Long-range pilots keep asking us for a bare 7-inch deadcat quadcopter frame, sold as a kit, that keeps the propellers out of the camera's picture. They fit their own motors, boards and camera. Plan on 10,000 a year at a middling price. They fly from wet grass and they crash, so one broken arm has to be changed on the spot with a hex key while the rest stays together.

It has to take 177.8 mm propellers with at least 10 mm between discs. The motors are 2806.5 size, with M3 screws 16 or 19 mm apart across the shaft, and pull 25 N each. No motor should rise more than 3 mm at that pull. The flight boards use a 30.5 or 20 mm square, stack 18 mm high and bring their own M3 x 30 screws. The video transmitter is 15 mm high, on a 20 mm square. The camera is 19 mm wide and high, with an M2 pivot screw each side and a lock hole 6 mm from it. Its body reaches 8 mm behind the pivot and 5.5 mm ahead. It must tilt from level to 40 degrees up and see at least 75 degrees between the propellers, measured from above. On top go an 800 g battery on a 20 mm strap and a 160 g action camera, for 1.5 kg at take-off. The assembled frame may weigh 160 g with its screws, and must lie in a 350 x 260 x 45 mm backpack tray.

We have routers, mills, a laser, printers and an assembly bench, plus the usual suppliers of sheet, mouldings, castings, turned parts and hardware.

---

**Where the rotors go**

The camera and the tray settle the plan. I put the camera's pivot 58 mm ahead of the middle of the board stack. The largest square X that fits the tray's 260 mm has its motors at 112 mm each way. Seen from the pivot, its front discs leave only about 37 degrees clear between them. The brief asks for 75.

A wide X, with all four motors at about 140 by 94 mm, just reaches 75 degrees and needs only one arm shape. But none of its motors lies on the 45-degree diagonals of the board holes, where I want the arms clamped. Each would twist its clamp with 25 N x 32 mm = 0.8 N m, and the discs would be barely 10 mm apart.

So I bend only the front arms. They start on the diagonal, turn inside the clamp at a knee 18 mm from the centre and run out at 26.5 degrees from the crosswise axis. Their motors sit at 137.6 mm sideways and 75.0 mm forward. The rear arms run straight along the diagonal to 118.1 mm each way. The clear view is then 43 degrees a side. The closest motors, front to rear, are 194.0 mm apart, which leaves 16.2 mm between discs. The price is a second arm shape, and 1.1 N m of twist at each front clamp, because the motor lies 44 mm off the diagonal.

**Arms: stiffness before strength**

The rear arm is the longer. From its outer clamp screw to the motor is 145 mm, so 25 N gives 3.6 N m. I use carbon-epoxy plate: 55 GPa, 600 MPa in bending, 1.55 g/cm3. With 6 mm thickness and a mean width of 10.7 mm, the motor rises 25 x 145³ / (3 x 55,000 x 193) = 2.4 mm. Reckoned from the edge of the clamp it is about 2.1. At 5 mm thick the 2.4 becomes 4.1, which fails the brief. An aluminium arm of the same weight would be 3.4 mm thick and about a quarter as stiff.

Strength follows. At the outer screw about 8.9 mm of width is left beside the hole, so the stress is 3,640 / (8.9 x 6² / 6), or about 70 MPa, and about 120 at the hole's edge, against the plate's 600. The arm tapers from 12.2 mm at the knee to 8.7 at the neck, since the moment falls toward the motor.

The motor pad has four radial slots that take screws from 16 to 19 mm apart, and a 6.5 mm relief for the shaft's end. Both faces of an arm are alike, so one front spare serves left or right.

**A clamp that shares the board holes**

A one-piece frame would save the joint, but a broken arm would scrap it. I trap four separate roots between a 2.5 mm bottom plate and a 2 mm middle plate. Each root takes two M3 screws, one on the 20 mm square and one on the 30.5. The boards then need no holes of their own: their M3 x 30 screws replace one screw in each arm, stand 18 mm above the nuts and end 2.5 mm under the top plate.

The two screws are only 7.4 mm apart. If they alone took the bending, the couple would be about 500 N. Tightened to 0.9 N m, each pulls roughly 0.9 / (0.2 x 0.003) = 1,500 N, so the clamp stays shut.

Sideways they are poor. A 0.1 mm gap round each screw lets the motor swing about 4 mm either way. So the roots are wedges, 20 degrees a flank, and a cross-shaped spacer between them bears on both flanks of all four. It comes from the same sheet as the arms, because plate thickness varies by 0.1 mm either way and the clamp has to close on both.

The threads are press nuts in the middle plate, so every arm screw turns from below.

**Three bays under one roof**

Stacking the transmitter on the flight boards would make the frame about 50 mm high, over the tray's 45. I set the bays in a row instead: camera, boards, transmitter. Eight round aluminium standoffs carry one 2 mm top plate. Four are 30 mm long, on the bottom plate, and four are 22 mm, on the middle plate. Over the 4 mm battery pad the height is 1.65 + 2.5 + 30 + 2 + 4 = 40.2 mm.

The bottom plate runs forward as the camera's floor, and the middle plate runs back as the transmitter's. A cross-shaped brace under the short standoffs doubles that tail floor where its window opens it.

At full throttle the battery and action camera press on the roof with 100 N x 0.96 / 1.5 = 64 N. Taken at mid-span over the 76.5 mm between standoffs, on the 20 mm of width left by slots and window, less the slots' chamfers, that is about 94 MPa.

Two upright plates hold the camera, 19.2 mm apart. Their tabs stand in slots in floor and roof. Their shoulders are 30.08 mm apart between 30 mm standoffs, so the standoff screws nip them.

**Cutting and assembly**

Every flat piece but the battery pad is routed from cured plate, which needs no tool of its own. The smallest inside corner is 0.85 mm, so a 1.6 mm cutter passes. About half the plate is lost between the nested pieces. Carbon conducts and its edges are sharp, so I chamfer the outlines by 0.3 mm where wires are likely to cross. The strap slots and lead window have it too, on both faces: a cut strap drops the battery.

Assembly starts with the long standoffs on the bottom plate. The eight arm screws go up through it, and a jig backs their heads and props the motor pads. Then come the arms and the spacer. The middle plate arrives with its nuts, short standoffs and brace fitted, and is drawn down crosswise while each arm is pushed home. The camera plates and the top plate close it. The battery pad, laser-cut from self-adhesive EVA foam, is stuck on last. The owner's motor wires are taped along the arms.

**What holds, and what I still doubt**

- Propeller gap of 10 mm: met, 16.2 at the closest pair.
- Clear view of 75 degrees: met. Between the discs it is 86 from the pivot. The roof's two front corners are the tighter limit, as they show in the upper half of the picture at 40 degrees of tilt. From the camera's front face they leave about 80 there, and the front standoffs about 93. That is why these standoffs stand 13 mm either side of the middle: at 10.75 mm the roof's corners beside them would leave only about 65, a miss.
- Tray: met, 310 x 228 x 40.2 mm over the motor pads and the battery pad. With an 8 mm camera mount on the roof the height becomes 1.65 + 2.5 + 30 + 2 + 8 = 44.2 mm, still under 45.
- Mass of 160 g: met at 145 g, before the mount. About 71 cm3 of plate gives 110 g, the hardware about 30 and the battery pad 2, with 3 in hand. The mount's 15 g would reach the limit, so it has to be weighed before release.
- Motor rise of 3 mm: to be tested. The arm alone gives 2.4, or 2.5 if its plate is 0.1 mm thin, and the clamp adds some.
- Motor patterns: met, the slots span 16 to 19 mm.
- Boards 18 mm high: met, 20.5 above the nuts. Transmitter 15 mm high: met, 22, and the middle plate has its 20 mm square of holes.
- Camera tilt of 40 degrees: met. The slot allows 45, where the body passes the standoffs behind it by 0.6 mm.
- Battery: met for strength, at about 94 MPa with the action camera against 600, a factor of six that covers the notches at the windows' corners. The 20 mm strap has its slots. Straight on the roof, a pack longer than about 70 mm would rest on screw heads 1.65 mm high, and a hard landing could pierce it there and start a fire. So it lies on a firm 4 mm pad, cut out round the heads, which holds it 2.35 mm above them. How far a hard landing squeezes the pad is to be tested.
- Action camera: missed. The roof can bear it, but nothing holds it, and a loose camera could fall on someone. The kit must include a low printed mount with a strap, screwed to the roof, at most 8 mm high to suit the tray and at most 15 g. Its place has still to be worked out: only 12 mm of roof lie clear between the notch at the nose and the lead window, and the camera must stay out of the pilot's picture and leave the battery its seat.
- Arm change: met for access, two screws from below. With boards fitted, one of them is also a board screw. A spare from another sheet may be 0.2 mm thinner than the spacer, so its grip is to be tested.
- Crashes: to be tested. Only clamp friction keeps a root pushed home against the spacer.
- Wet grass: to be tested. Blackened steel screws would rust first, so they are stainless, class A2-70. The zinc-plated press nuts are the next to rust. At 0.9 N m the thread's 5.03 mm2 bear 1,500 / 5.03 = 300 MPa, against a yield point of 450, but that torque has still to be tried on them.
- Price and 10,000 a year: not costed, and not shown. Plate, routing and hardware have to be priced, and the routing time set against our routers' hours.

Two more points stay open. The brace starts at the first short standoffs, so it does not stiffen the floor between them and the clamp; how far that part bends under the roof's load must be worked out. And the camera plates' nip is only 0.08 mm, which tolerances in standoff length can use up and leave the plates loose. The supplier has to state that tolerance, and the shoulders must then stand proud by more.

The model below has no mount for the action camera yet, and I hold its release for that.

design.py (build123d, millimetres) builds the pieces and their assembly, and ends with product, the parts list, where each made piece names the folder of its shop programs. Its other words: bodies: what moves as one, the first standing still; joins: how the copies of a body hold; order: each copy with the way it comes from, and how far; carries: the load of its use; yearly: how many are made in a year; spec: the ratings, loads, sizes and flows of such a product; tools: tool points with their payload.

FILE: design.py
"""7-inch deadcat FPV quadcopter frame, as sold: the owner adds motors, boards, camera and wiring.

x to the right, y toward the tail; levels count from the underside of the bottom plate, and the origin is the middle of the board stack.
"""
from math import atan, cos, degrees, radians, sin, tan

from build123d import *


# The stock of every routed piece: 1.55 g/cm3, modulus 55 GPa, 600 MPa in bending, thickness within 0.1, the warp along the piece's longest side.
# At full thrust an arm bears 68 MPa at its outer screw (120 at the hole's edge), and its motor rises 2.2 mm.
CARBON_PLATE = "T300 carbon-epoxy plate, 3K twill, plies at 0/90, matt"
LAMINATE = "phenolic laminate"
ALUMINIUM = "aluminium 6061-T6"

# Sheets and levels
ARM_T, BOTTOM_T, PLATE_T = 6, 2.5, 2
SHORT_STANDOFF = 22
LONG_STANDOFF = ARM_T + PLATE_T + SHORT_STANDOFF
MIDDLE_Z = BOTTOM_T + ARM_T
BRACE_Z = MIDDLE_Z - PLATE_T
DECK_Z = MIDDLE_Z + PLATE_T
TOP_Z = BOTTOM_T + LONG_STANDOFF

# Routed edges; an outline's corner is (x, y, radius)
CORNER_R, TIP_R, BLEND_R = 0.85, 0.6, 3  # smallest inside corner, smallest outside corner, usual corner
EDGE_BREAK = 0.3  # chamfer of outlines and lead-in of screw holes

# M3 hardware: ISO 7380 button screws, broaching press nuts, round standoffs
THREAD_D, THREAD_PITCH, SCREW_HOLE = 3, 0.5, 3.2
CLAMP_HOLE = 3.1  # the close fit of the arm screws in the bottom plate
HEAD_D, HEAD_H, HEAD_RIM, HEAD_FLAT, DOME_R = 5.7, 1.65, 0.25, 2.6, 3.2
SOCKET_AF, SOCKET_DEPTH, TIP_CHAMFER = 2, 1.1, 0.35
STANDOFF_SCREW, INNER_SCREW, OUTER_SCREW = 10, 12, 14  # lengths
NUT_D, NUT_H, NUT_CHAMFER = 5.6, 1.5, 0.2
NUT_HOLE, NUT_SHANK_L = 4.2, 1.5  # the hole keeps a sharp mouth, so that the whole flange bears
NUT_SHANK_D = NUT_HOLE + 0.08  # truly a straight knurl, 4.7 over its teeth, that broaches the hole; drawn plain
STANDOFF_D, STANDOFF_CHAMFER = 5, 0.2
TAP_DRILL, TAP_DEPTH, MOUTH_D = 2.5, 9.5, 3.2

# Flight controller patterns, 30.5 x 30.5 and 20 x 20; their screws also clamp the arms.
# The M3 x 30 screws that are sold with a board stack replace four of them, and stand 18 above the nuts and 2.5 under the top plate.
LARGE_PATTERN, SMALL_PATTERN = 30.5, 20
CENTRE_HOLE = 6.5

# Standoff rows: half spacing and y
NOSE_X, NOSE_Y = 13, -71
CAGE_X, CAGE_Y = 10, -42.5
REAR_X, WAIST_Y, TAIL_Y = 9.75, 34, 81

# Arms: the root lies on a diagonal of the board patterns, and the shank leaves it at the knee
DIAGONAL, KNEE = 45, 18
FRONT_SWEEP, FRONT_LENGTH = 26.5, 139.5  # degrees from x; knee to motor axis
REAR_SWEEP, REAR_LENGTH = 45, 149
KNEE_W, SHANK_W, NECK_W = 12.2, 9.8, 8.7
SHANK_AT, SHANK_BLEND_R, SHOULDER_R = 60, 1500, 5
WEDGE_ANGLE, WEDGE_TIP_R = 20, 2.7  # each flank of the root, and its tip
WEDGE_APEX = KNEE - KNEE_W / 2 / tan(radians(WEDGE_ANGLE))
NOTCH_R = 2.4  # the spacer's notch clears the tip, so that the root slides on its screws until both flanks bear

# Motor pad, for the 16 x 16, 16 x 19 and 19 x 19 M3 motor patterns; corners from the motor's axis
MOTOR_PATTERNS = (16, 19)
MOTOR_SLOT_W, SHAFT_RELIEF = 3.3, 6.5
PAD_CORNERS = [(-21, NECK_W / 2, 25), (-6.2, 14, 1.2), (-0.5, 6.5, 5), (9.8, 15, 1.5), (15, 9.8, 1.5)]
CROTCH_X, CROTCH_R = 6.8, 5

# Arm spacer, cut from the same sheet as the arms so that the clamp closes on both
SPACER_W, SPACER_SLIT_W, SLIT_END = 30.4, 2.3, 10

# Clamp ears, alike on the bottom and middle plates
CLAMP_HALF, EAR_REACH = SPACER_W / 2, 21.2
EAR_ROOT, EAR_SHOULDER, EAR_HEEL = 7, 13, 17.5
END_EAR_ROOT, END_EAR_SHOULDER, END_EAR_R = 6, 12, 6
FLARE_Y, FLARE_R = 28, 18

# Camera cage, for a 19 mm micro camera on M2 screws
CAMERA_GAP, CAMERA_HOLE = 19.2, 2.1
CAMERA_X = (CAMERA_GAP + PLATE_T) / 2
CAMERA_Y = (NOSE_Y + CAGE_Y) / 2
TAB_L, TAB_PLAY, RELIEF_REACH = 10, 0.05, 0.7  # the camera's screws draw each plate against the inner wall of its slots
SHOULDER_NIP = 0.04  # each shoulder stands this proud of the standoffs, so that their screws clamp the plate between floor and roof
CAMERA_L, CAMERA_H = 23, LONG_STANDOFF + 2 * SHOULDER_NIP
TAB_LEAD, TAB_UNDERCUT, UNDERCUT_R = 0.5, 2.4, 0.95
BROW_DEPTH, BROW_H, BROW_R = 1.2, 5, 1
UPPER_WINDOW = [(-10, 12, CORNER_R), (-2.7, 5.2, CORNER_R), (-0.6, 7.2, 4), (7.2, 7.2, CORNER_R), (7.2, 12, CORNER_R)]
LOWER_WINDOW = [(-9.5, -12, CORNER_R), (8.6, -12, CORNER_R), (8.6, -8.3, CORNER_R), (2.2, -8.3, 5), (-1, -2.8, CORNER_R)]
REAR_WINDOW = [(-8.7, -7.2, CORNER_R), (-2.4, -0.3, CORNER_R), (-8.7, 6.6, CORNER_R)]
PIVOT_X, PIVOT_Y = 1.2, -1.5  # the upper rear hole, in which a 19 mm camera tilts clear of floor and standoffs
PIVOT_PITCH = 3.2  # three more holes, forward and lower, for a 14 mm camera in the 19 mm wide bracket that is sold with it
TILT_SLOT_R, TILT_FROM, TILT_RANGE = 6, 45, 45  # struck about the upper rear hole: a second screw locks the camera at any tilt

# Cross-braced windows: y of the middle, length, width at the front, width at the rear
CROSS_WEB = 1.6
TOP_CROSSES = [(-24, 22.5, 9.5, 11.5), (2.5, 15.5, 12, 12), (25.5, 14.5, 12, 10.5)]
FLOOR_CROSS = (-55.5, 19, 10, 10)

# Top plate
TOP_NOSE_HALF, SEAT_HALF, TOP_TAIL_HALF = 16.5, 18, 13.4
TOP_FRONT, TOP_END = -75, 86.5
TOP_NOSE = [(7, -62, 3.5), (10, TOP_FRONT, 2.5), (TOP_NOSE_HALF, TOP_FRONT, 3.5)]  # the notch widens forward, out of a tilted camera's picture
TOP_SEAT = [(TOP_NOSE_HALF, -33.5, 16), (SEAT_HALF, -22.5, 8), (SEAT_HALF, 22, 8), (TOP_TAIL_HALF, 33, 16)]
TOP_TAIL = [(TOP_TAIL_HALF, TOP_END, 4.5), (3.6, TOP_END, 2), (3.6, 77.5, BLEND_R)]
TAIL_WINDOW = [(3.3, 43.5, 2), (2.5, 71.5, 2)]
STRAP_X, STRAP_Y, STRAP_L, STRAP_W = 12.2, 1, 36, 2  # for 20 mm battery straps
TIE_X, TIE_Y, TIE_L, TIE_W = 8.8, 60.5, 24, 1.9
LEAD_WINDOW_Y, LEAD_WINDOW = -47.5, (9, 5.5, 1.5)
AERIAL_X, AERIAL_Y, AERIAL_HOLE = 6.2, 84, 2

# Battery pad, between the strap slots; thicker than the screw heads and cut out round them
BATTERY_PAD_T, HEAD_CUT = 4, 7.2
BATTERY_PAD = [(10.5, -44, 0), (10.5, 45, 2), (6, 48, 2), (6, 80, 2)]

# Bottom plate
FLOOR_HALF, NOSE_EAR_R, NOSE_DISH = 14, 4.2, 2
FLOOR_FRONT, NOSE_EAR_X = NOSE_Y - NOSE_EAR_R, NOSE_X + NOSE_EAR_R
FLOOR_NOSE = [(3, FLOOR_FRONT + NOSE_DISH, 8), (7.5, FLOOR_FRONT, 6), (NOSE_EAR_X, FLOOR_FRONT, NOSE_EAR_R),
              (NOSE_EAR_X, NOSE_Y + 2, BLEND_R), (FLOOR_HALF, NOSE_Y + 5.5, BLEND_R)]

# Middle plate
DECK_HALF, DECK_SLIT_W, DECK_SLIT_R = TOP_TAIL_HALF, 2, 0.95
DECK_END, DECK_DISH = 85.5, 3
DECK_TAIL = [(DECK_HALF, DECK_END, 3.5), (7, DECK_END, BLEND_R), (4, DECK_END - DECK_DISH, BLEND_R)]
RADIO_Y, RADIO_HOLE = (WAIST_Y + TAIL_Y) / 2, 3.5  # 20 x 20 pattern of the video transmitter
RADIO_EAR = [(0, -4.5, BLEND_R), (2, -1.5, 4), (2, 1.5, 4), (0, 4.5, BLEND_R)]  # beside each of those holes
DECK_CROSS = (RADIO_Y, 26, 12, 12)

# Brace
BRACE_W, BRACE_EAR_R, BRACE_BLEND_R = 4, 3.2, 1.5

THRUST = 25  # newtons from each motor
PAYLOAD_KG, TAKE_OFF_KG = 0.96, 1.5  # an 800 g battery and a 160 g action camera; the finished aircraft
PAYLOAD_PULL = round(4 * THRUST * PAYLOAD_KG / TAKE_OFF_KG)  # newtons on the top plate at full throttle


def pair(x, y):
    return [(-x, y), (x, y)]


def square(side, y=0):
    return pair(side / 2, y - side / 2) + pair(side / 2, y + side / 2)


def polar(length, angle):
    return length * cos(radians(angle)), length * sin(radians(angle))


LONG_POSTS = pair(NOSE_X, NOSE_Y) + pair(CAGE_X, CAGE_Y)
SHORT_POSTS = pair(REAR_X, WAIST_Y) + pair(REAR_X, TAIL_Y)
CLAMP_HOLES = square(SMALL_PATTERN) + square(LARGE_PATTERN)


def outline(corners):
    """A face inside rounded corners, taken anticlockwise."""
    with BuildSketch() as sketch:
        Polygon(*[(x, y) for x, y, _ in corners], align=None)
        for x, y, radius in corners:
            if radius:
                fillet(sketch.vertices().sort_by_distance((x, y, 0))[0], radius)
    return sketch.sketch


def symmetric(right):
    """An outline from the corners of its right half, nose to tail."""
    return outline(right + [(-x, y, radius) for x, y, radius in reversed(right)])


def cross_window(y, length, front_w, rear_w):
    """Four triangles between two diagonal webs."""
    slant = degrees(atan((front_w + rear_w) / 2 / length))
    with BuildSketch() as sketch:
        Polygon(*pair(front_w / 2, y - length / 2), *pair(-rear_w / 2, y + length / 2), align=None)
        with Locations((0, y + length * (front_w / (front_w + rear_w) - 0.5))):
            for side in (-1, 1):
                Rectangle(CROSS_WEB, 2 * length, rotation=side * slant, mode=Mode.SUBTRACT)
        fillet(sketch.vertices(), CORNER_R)
    return sketch.sketch


def tab_slots():
    """The camera plates' slots, with T-bone reliefs for the tabs' square corners."""
    width, between_reliefs = PLATE_T + 2 * TAB_PLAY, TAB_L + 2 * TAB_PLAY - 2 * CORNER_R
    with BuildSketch() as sketch:
        with Locations(*pair(CAMERA_X, CAMERA_Y)):
            Rectangle(width, between_reliefs)
            with GridLocations(0, between_reliefs, 1, 2):
                SlotOverall(width + 2 * RELIEF_REACH, 2 * CORNER_R)
    return sketch.sketch


def clamp_corners(way, half):
    """The right side of a clamp jaw, which flares into a floor of that half width toward the tail (way 1) or the nose (-1)."""
    free_end = [(END_EAR_ROOT, -CLAMP_HALF, BLEND_R), (END_EAR_SHOULDER, -EAR_REACH, BLEND_R), (EAR_REACH, -EAR_REACH, END_EAR_R)]
    waist = [(EAR_REACH, -EAR_SHOULDER), (CLAMP_HALF, -EAR_ROOT), (CLAMP_HALF, EAR_ROOT), (EAR_REACH, EAR_SHOULDER), (EAR_REACH, EAR_HEEL)]
    corners = free_end + [(x, y, BLEND_R) for x, y in waist] + [(half, FLARE_Y, FLARE_R)]
    return [(x, way * y, radius) for x, y, radius in corners][::way]


def rim_and_holes(face, *diameters):
    """A face's outer edges, and the mouths of its round holes of those diameters."""
    mouths = [wire.edge() for wire in face.inner_wires() if len(wire.edges()) == 1]
    return face.outer_wire().edges() + [mouth for mouth in mouths if round(2 * mouth.radius, 2) in diameters]


def mouths_at(face, places):
    """The edges of a face's openings that have their middles at those places."""
    found = []
    for wire in face.inner_wires():
        middle = wire.bounding_box().center()
        if any(abs(middle.X - x) + abs(middle.Y - y) < TIP_R for x, y in places):
            found += wire.edges()
    return found


def arm(sweep, length):
    """An arm along +x from its knee, with the root turned onto the clamp's diagonal. Both faces are alike, so it fits either side."""
    bend = sweep - DIAGONAL
    root = [(*polar(KNEE_W / 2, bend + 90), SHOULDER_R), (*polar(WEDGE_APEX - KNEE, bend), WEDGE_TIP_R), (*polar(KNEE_W / 2, bend - 90), SHOULDER_R)]
    left = [(SHANK_AT, SHANK_W / 2, SHANK_BLEND_R)] + [(length + x, y, radius) for x, y, radius in PAD_CORNERS]
    right = [(x, -y, radius) for x, y, radius in left]
    clamp_holes = [polar(pattern / 2 / cos(radians(DIAGONAL)) - KNEE, bend) for pattern in (SMALL_PATTERN, LARGE_PATTERN)]
    with BuildPart() as part:
        with BuildSketch():
            add(outline(root + right + [(length + CROTCH_X, 0, CROTCH_R)] + left[::-1]))
            with Locations(*clamp_holes):
                Circle(SCREW_HOLE / 2, mode=Mode.SUBTRACT)
            with Locations((length, 0)):
                Circle(SHAFT_RELIEF / 2, mode=Mode.SUBTRACT)
                with PolarLocations(sum(MOTOR_PATTERNS) / 4, 4, start_angle=DIAGONAL):
                    SlotCenterToCenter((MOTOR_PATTERNS[1] - MOTOR_PATTERNS[0]) / 2, MOTOR_SLOT_W, mode=Mode.SUBTRACT)
        extrude(amount=ARM_T)
        chamfer([edge for face in part.faces().filter_by(Plane.XY) for edge in rim_and_holes(face, SCREW_HOLE)], EDGE_BREAK)
    return part.part


def make_front_arm():
    return arm(FRONT_SWEEP, FRONT_LENGTH)


def make_rear_arm():
    return arm(REAR_SWEEP, REAR_LENGTH)


def make_arm_spacer():
    """A cross whose four notches bear on both flanks of the wedge-shaped roots and hold them against swivelling; its lobes are slit to give a little."""
    mouth = [(WEDGE_APEX + SPACER_W, side * SPACER_W * tan(radians(WEDGE_ANGLE)), 0) for side in (-1, 1)]
    with BuildPart() as part:
        with BuildSketch() as sketch:
            Rectangle(SPACER_W, SPACER_W)
            with PolarLocations(0, 4, start_angle=DIAGONAL):
                add(outline([(WEDGE_APEX, 0, NOTCH_R)] + mouth), mode=Mode.SUBTRACT)
            with PolarLocations(SPACER_W / 2, 4):
                SlotOverall(SPACER_W - 2 * SLIT_END, SPACER_SLIT_W, mode=Mode.SUBTRACT)
            fillet(sketch.vertices().group_by(lambda v: max(abs(v.X), abs(v.Y)))[-1], TIP_R)
            Circle(CENTRE_HOLE / 2, mode=Mode.SUBTRACT)
        extrude(amount=ARM_T)
    return part.part


def make_bottom_plate():
    """The lower jaw of the arm clamp, running forward as the floor of the camera bay."""
    with BuildPart() as part:
        with BuildSketch():
            add(symmetric(FLOOR_NOSE + clamp_corners(-1, FLOOR_HALF)))
            add(cross_window(*FLOOR_CROSS), mode=Mode.SUBTRACT)
            add(tab_slots(), mode=Mode.SUBTRACT)
            Circle(CENTRE_HOLE / 2, mode=Mode.SUBTRACT)
            with Locations(*CLAMP_HOLES):
                Circle(CLAMP_HOLE / 2, mode=Mode.SUBTRACT)
            with Locations(*LONG_POSTS):
                Circle(SCREW_HOLE / 2, mode=Mode.SUBTRACT)
        extrude(amount=BOTTOM_T)
        chamfer(rim_and_holes(part.faces().sort_by(Axis.Z)[0], CLAMP_HOLE, SCREW_HOLE), EDGE_BREAK)
    return part.part


def make_middle_plate():
    """The upper jaw of the arm clamp, running rearward as the floor of the radio bay."""
    slit = [(DECK_SLIT_W / 2, -SLIT_END, DECK_SLIT_R), (DECK_SLIT_W / 2, -CLAMP_HALF, TIP_R)]
    ears = [(DECK_HALF + x, RADIO_Y + side * SMALL_PATTERN / 2 + y, radius) for side in (-1, 1) for x, y, radius in RADIO_EAR]
    with BuildPart() as part:
        with BuildSketch():
            add(symmetric(slit + clamp_corners(1, DECK_HALF) + ears + DECK_TAIL))
            add(cross_window(*DECK_CROSS), mode=Mode.SUBTRACT)
            Circle(CENTRE_HOLE / 2, mode=Mode.SUBTRACT)
            with Locations(*CLAMP_HOLES):
                Circle(NUT_HOLE / 2, mode=Mode.SUBTRACT)
            with Locations(*SHORT_POSTS):
                Circle(SCREW_HOLE / 2, mode=Mode.SUBTRACT)
            with Locations(*square(SMALL_PATTERN, RADIO_Y)):
                Circle(RADIO_HOLE / 2, mode=Mode.SUBTRACT)
        extrude(amount=PLATE_T)
        chamfer(rim_and_holes(part.faces().sort_by(Axis.Z)[-1], RADIO_HOLE), EDGE_BREAK)
    return part.part


def make_brace():
    """Doubles the tail floor from below, crosswise between the short standoffs' screws."""
    posts = [(x, y - RADIO_Y) for x, y in SHORT_POSTS]
    with BuildPart() as part:
        with BuildSketch() as sketch:
            for post in posts[:2]:
                SlotCenterPoint((0, 0), post, BRACE_W)
            with Locations(*posts):
                Circle(BRACE_EAR_R)
            fillet([v for v in sketch.vertices() if abs(v.Y) < TAIL_Y - RADIO_Y - TIP_R], BRACE_BLEND_R)
            with Locations(*posts):
                Circle(SCREW_HOLE / 2, mode=Mode.SUBTRACT)
        extrude(amount=PLATE_T)
        chamfer(rim_and_holes(part.faces().sort_by(Axis.Z)[0], SCREW_HOLE), EDGE_BREAK)
    return part.part


def make_top_plate():
    """The battery seat and the roof of all three bays."""
    with BuildPart() as part:
        with BuildSketch():
            add(symmetric(TOP_NOSE + TOP_SEAT + TOP_TAIL))
            for cross in TOP_CROSSES:
                add(cross_window(*cross), mode=Mode.SUBTRACT)
            add(tab_slots(), mode=Mode.SUBTRACT)
            add(symmetric(TAIL_WINDOW), mode=Mode.SUBTRACT)
            with Locations((0, LEAD_WINDOW_Y)):
                RectangleRounded(*LEAD_WINDOW, mode=Mode.SUBTRACT)
            with Locations(*pair(STRAP_X, STRAP_Y)):
                SlotOverall(STRAP_L, STRAP_W, rotation=90, mode=Mode.SUBTRACT)
            with Locations(*pair(TIE_X, TIE_Y)):
                SlotOverall(TIE_L, TIE_W, rotation=90, mode=Mode.SUBTRACT)
            with Locations(*pair(AERIAL_X, AERIAL_Y)):
                Circle(AERIAL_HOLE / 2, mode=Mode.SUBTRACT)
            with Locations(*LONG_POSTS, *SHORT_POSTS):
                Circle(SCREW_HOLE / 2, mode=Mode.SUBTRACT)
        extrude(amount=PLATE_T)
        faces = part.faces().sort_by(Axis.Z)
        smooth = pair(STRAP_X, STRAP_Y) + [(0, LEAD_WINDOW_Y)]  # on both faces, so that they don't cut the strap or the leads
        chamfer(rim_and_holes(faces[-1], SCREW_HOLE) + mouths_at(faces[-1], smooth) + mouths_at(faces[0], smooth), EDGE_BREAK)
    return part.part


def make_battery_pad():
    """Holds a long battery clear of the roof's screw heads."""
    with BuildPart() as part:
        with BuildSketch():
            add(symmetric(BATTERY_PAD))
            with Locations(*pair(CAGE_X, CAGE_Y), *pair(REAR_X, WAIST_Y)):
                Circle(HEAD_CUT / 2, mode=Mode.SUBTRACT)
        extrude(amount=BATTERY_PAD_T)
    return part.part


def make_camera_plate():
    """Drawn flat, +x forward and +y up. A tab at each end stands in the bottom and top plates, which clamp the shoulders."""
    x, y, tab, tip = CAMERA_L / 2, CAMERA_H / 2, TAB_L / 2, LONG_STANDOFF / 2 + PLATE_T
    flank = [(tab + TAB_UNDERCUT, y, TIP_R), (tab, y - TAB_UNDERCUT, UNDERCUT_R), (tab, tip - TAB_LEAD, 0), (tab - TAB_LEAD, tip, 0)]
    upper_tab = flank + [(-u, v, radius) for u, v, radius in reversed(flank)]
    lower_tab = [(-u, -v, radius) for u, v, radius in upper_tab]
    front = [(x, -y, TIP_R), (x, y - BROW_H - BROW_DEPTH, BROW_R), (x - BROW_DEPTH, y - BROW_H, BROW_R), (x - BROW_DEPTH, y, TIP_R)]
    with BuildPart() as part:
        with BuildSketch():
            add(outline(front + upper_tab + [(-x, y, TIP_R), (-x, -y, TIP_R)] + lower_tab))
            for window in (UPPER_WINDOW, LOWER_WINDOW, REAR_WINDOW):
                add(outline(window), mode=Mode.SUBTRACT)
            with Locations((PIVOT_X, PIVOT_Y)):
                with Locations((0, 0), (PIVOT_PITCH, 0), (PIVOT_PITCH, -PIVOT_PITCH), (2 * PIVOT_PITCH, -PIVOT_PITCH)):
                    Circle(CAMERA_HOLE / 2, mode=Mode.SUBTRACT)
            with BuildLine(mode=Mode.PRIVATE):
                swing = CenterArc((PIVOT_X, PIVOT_Y), TILT_SLOT_R, TILT_FROM, TILT_RANGE)
            SlotArc(swing, CAMERA_HOLE, mode=Mode.SUBTRACT)
        extrude(amount=PLATE_T)
    return part.part


def standoff(length):
    """A bought round pillar from z = 0, drilled through and tapped M3 at both ends."""
    with BuildPart() as part:
        Cylinder(STANDOFF_D / 2, length, align=(Align.CENTER, Align.CENTER, Align.MIN))
        chamfer(part.edges().filter_by(GeomType.CIRCLE), STANDOFF_CHAMFER)
        with Locations(*part.faces().filter_by(Plane.XY)):
            CounterSinkHole(THREAD_D / 2, MOUTH_D / 2, TAP_DEPTH, counter_sink_angle=90)
        Hole(TAP_DRILL / 2)
    return part.part


def make_long_standoff():
    return standoff(LONG_STANDOFF)


def make_short_standoff():
    return standoff(SHORT_STANDOFF)


def make_press_nut():
    """Broaching nut: the flange stands on z = 0 and the knurled shank reaches down into the plate."""
    with BuildPart() as part:
        Cylinder(NUT_D / 2, NUT_H, align=(Align.CENTER, Align.CENTER, Align.MIN))
        Cylinder(NUT_SHANK_D / 2, NUT_SHANK_L, align=(Align.CENTER, Align.CENTER, Align.MAX))
        rims = part.edges().filter_by(GeomType.CIRCLE).sort_by(Axis.Z)
        chamfer([rims[0], rims[-1]], NUT_CHAMFER)
        Hole(THREAD_D / 2)
    return part.part


def make_screw(length):
    """ISO 7380 M3: the head bears on z = 0 and the shank points down."""
    shank, head, crown = THREAD_D / 2, HEAD_D / 2, HEAD_FLAT / 2
    with BuildPart() as part:
        with BuildSketch(Plane.XZ):
            with BuildLine():
                Polyline((crown, HEAD_H), (0, HEAD_H), (0, -length), (shank - TIP_CHAMFER, -length), (shank, TIP_CHAMFER - length), (shank, 0), (head, 0), (head, HEAD_RIM))
                RadiusArc((crown, HEAD_H), (head, HEAD_RIM), DOME_R)
            make_face()
        revolve(axis=Axis.Z)
        with BuildSketch(Plane.XY.offset(HEAD_H)):
            RegularPolygon(SOCKET_AF / 2, 6, major_radius=False)
        extrude(amount=-SOCKET_DEPTH, mode=Mode.SUBTRACT)
    return part.part


TURNED_OVER = Rot(0, 180, 0)
UPRIGHT = Location(Plane((0, 0, 0), x_dir=(0, -1, 0), z_dir=(-1, 0, 0)))


def at(x, y, z):
    """A place in the frame, which stands on the heads of its lowest screws."""
    return Location((x, y, z + HEAD_H))


def arm_place(way, sweep, left=False):
    """way: -1 toward the nose, 1 toward the tail. A left arm is the right one turned over."""
    right = Pos(*polar(KNEE, way * DIAGONAL)) * Rot(0, 0, way * sweep)
    return at(0, 0, MIDDLE_Z) * TURNED_OVER * right if left else at(0, 0, BOTTOM_T) * right


def motor_seat(way, sweep, length, left=False):
    """Where a rotor's axis meets the top of its pad."""
    return [round(v, 2) for v in (arm_place(way, sweep, left) * Pos(length, 0, 0 if left else ARM_T)).position]


def copies(name, first, last):
    return [f"{name}-{number}" for number in range(first, last + 1)]


def tapped(start, end):
    return {"male": False, "d": THREAD_D, "pitch": THREAD_PITCH, "from": [0, 0, start], "to": [0, 0, end]}


def bought_standoff(length, grams):
    return {"bought": f"round aluminium standoff M3 x {length}, female-female, outside {STANDOFF_D}", "material": ALUMINIUM, "finish": "black anodised", "grams": grams,
            "threads": [tapped(0, TAP_DEPTH), tapped(length, length - TAP_DEPTH)]}


if __name__ == "__main__":
    front_arm, rear_arm, camera_plate = make_front_arm(), make_rear_arm(), make_camera_plate()
    long_standoff, short_standoff, press_nut = make_long_standoff(), make_short_standoff(), make_press_nut()
    standoff_screw, inner_screw, outer_screw = make_screw(STANDOFF_SCREW), make_screw(INNER_SCREW), make_screw(OUTER_SCREW)
    assembly = Compound(children=[
        at(0, 0, 0) * make_bottom_plate(),  # Bottom plate-1
        at(0, 0, BOTTOM_T) * make_arm_spacer(),  # Arm spacer-1
        arm_place(-1, FRONT_SWEEP, left=True) * front_arm,  # Front arm-1
        arm_place(-1, FRONT_SWEEP) * front_arm,  # Front arm-2
        arm_place(1, REAR_SWEEP, left=True) * rear_arm,  # Rear arm-1
        arm_place(1, REAR_SWEEP) * rear_arm,  # Rear arm-2
        at(0, 0, MIDDLE_Z) * make_middle_plate(),  # Middle plate-1
        at(0, RADIO_Y, BRACE_Z) * make_brace(),  # Brace-1
        at(0, 0, TOP_Z) * make_top_plate(),  # Top plate-1
        at(0, 0, TOP_Z + PLATE_T) * make_battery_pad(),  # Battery pad-1
        *[at(x + PLATE_T / 2, y, BOTTOM_T + LONG_STANDOFF / 2) * UPRIGHT * camera_plate for x, y in pair(CAMERA_X, CAMERA_Y)],  # Camera plate
        *[at(x, y, BOTTOM_T) * long_standoff for x, y in LONG_POSTS],  # Long standoff
        *[at(x, y, DECK_Z) * short_standoff for x, y in SHORT_POSTS],  # Short standoff
        *[at(x, y, DECK_Z) * press_nut for x, y in CLAMP_HOLES],  # Press nut
        *[at(x, y, 0) * TURNED_OVER * inner_screw for x, y in square(SMALL_PATTERN)],  # Inner arm screw
        *[at(x, y, 0) * TURNED_OVER * outer_screw for x, y in square(LARGE_PATTERN)],  # Outer arm screw
        *[at(x, y, 0) * TURNED_OVER * standoff_screw for x, y in LONG_POSTS],  # Standoff screw
        *[at(x, y, BRACE_Z) * TURNED_OVER * standoff_screw for x, y in SHORT_POSTS],  # Standoff screw
        *[at(x, y, TOP_Z + PLATE_T) * standoff_screw for x, y in LONG_POSTS + SHORT_POSTS],  # Standoff screw
    ])

UP, DOWN = [0, 0, 1], [0, 0, -1]
CARBON = {"stock": CARBON_PLATE, "material": LAMINATE, "finish": "#38383c plastic"}

product = {
    "name": "7-inch deadcat FPV quadcopter frame",
    "yearly": 10000,
    "pieces": {
        "Bottom plate": {"folder": "bottom_plate", **CARBON},
        "Middle plate": {"folder": "middle_plate", **CARBON},
        "Top plate": {"folder": "top_plate", **CARBON},
        "Camera plate": {"folder": "camera_plate", **CARBON},
        "Brace": {"folder": "brace", **CARBON},
        "Arm spacer": {"folder": "arm_spacer", **CARBON},
        "Front arm": {"folder": "front_arm", **CARBON},
        "Rear arm": {"folder": "rear_arm", **CARBON},
        "Battery pad": {"folder": "battery_pad", "stock": f"firm closed-cell EVA foam sheet, {BATTERY_PAD_T} mm, self-adhesive", "material": "EVA foam", "finish": "#38383c plastic"},
        "Long standoff": bought_standoff(LONG_STANDOFF, grams=1.1),
        "Short standoff": bought_standoff(SHORT_STANDOFF, grams=0.8),
        "Press nut": {"bought": f"broaching press nut M3 with knurled shank, for a {NUT_HOLE} hole", "material": "steel", "finish": "zinc steel", "grams": 0.3,
                      "threads": [tapped(NUT_H, -NUT_SHANK_L)]},
        # Locked against the rotors' vibration; 0.6 N m in the standoffs and 0.9 N m in the arm clamp
        "Standoff screw": {"bought": f"ISO7380 M3x{STANDOFF_SCREW} with thread-locking patch, stainless A2-70", "finish": "stainless steel"},
        "Inner arm screw": {"bought": f"ISO7380 M3x{INNER_SCREW} with thread-locking patch, stainless A2-70", "finish": "stainless steel"},
        "Outer arm screw": {"bought": f"ISO7380 M3x{OUTER_SCREW} with thread-locking patch, stainless A2-70", "finish": "stainless steel"},
    },
    # The kit is one rigid body, sold without drives or wiring; the rotor and camera axes come with the owner's motors and camera.
    "bodies": {"frame": ["Bottom plate-1"]},
    "joins": [[nut, "Middle plate-1", "press"] for nut in copies("Press nut", 1, 8)] + [["Battery pad-1", "Top plate-1", "glue"]],
    "order": [
        {"put": ["Bottom plate-1"]},
        {"put": copies("Long standoff", 1, 4), "from": UP, "travel": 10},
        {"put": copies("Standoff screw", 1, 4), "from": DOWN, "travel": 15},
        # The arm screws stand in the plate as its dowels. It then lies in a jig that props the four motor pads and backs each head, with a hole for the driver.
        {"put": copies("Inner arm screw", 1, 4) + copies("Outer arm screw", 1, 4), "from": DOWN, "travel": 20},
        {"put": copies("Front arm", 1, 2) + copies("Rear arm", 1, 2), "from": UP, "travel": 35},
        # The roots' chamfers lead the spacer in; each arm is pushed home against it as its screws are tightened.
        {"put": ["Arm spacer-1"], "from": UP, "travel": 35},
        {"group": "deck", "steps": [
            {"put": ["Middle plate-1"]},
            {"put": copies("Press nut", 1, 8), "from": UP, "travel": 10},
            {"put": copies("Short standoff", 1, 4), "from": UP, "travel": 10},
            {"put": ["Brace-1"], "from": DOWN, "travel": 10},
            {"put": copies("Standoff screw", 5, 8), "from": DOWN, "travel": 15},
        ]},
        # The deck's nuts are set on the screws' tips; driven crosswise, a few turns each, the screws draw it down.
        {"put": ["@deck"], "from": UP, "travel": 35},
        {"put": copies("Camera plate", 1, 2), "from": UP, "travel": 35},
        {"put": ["Top plate-1"], "from": UP, "travel": 10},
        {"put": copies("Standoff screw", 9, 16), "from": UP, "travel": 15},
        {"put": ["Battery pad-1"], "from": UP, "travel": 10},
    ],
    "tools": [{"on": "Top plate-1", "at": list(at(0, STRAP_Y, TOP_Z + PLATE_T).position), "payload_kg": PAYLOAD_KG}],
    "carries": [{"on": ["Top plate-1"], "newtons": PAYLOAD_PULL}],
    "spec": {
        "grams": 145,
        "mates": [["Middle plate-1", f"holes {LARGE_PATTERN}"], ["Middle plate-1", f"holes {SMALL_PATTERN}"]],
        "loads": [
            {"on": "Front arm-1", "newtons": THRUST, "way": UP, "at": motor_seat(-1, FRONT_SWEEP, FRONT_LENGTH, left=True)},
            {"on": "Front arm-2", "newtons": THRUST, "way": UP, "at": motor_seat(-1, FRONT_SWEEP, FRONT_LENGTH)},
            {"on": "Rear arm-1", "newtons": THRUST, "way": UP, "at": motor_seat(1, REAR_SWEEP, REAR_LENGTH, left=True)},
            {"on": "Rear arm-2", "newtons": THRUST, "way": UP, "at": motor_seat(1, REAR_SWEEP, REAR_LENGTH)},
        ],
    },
}
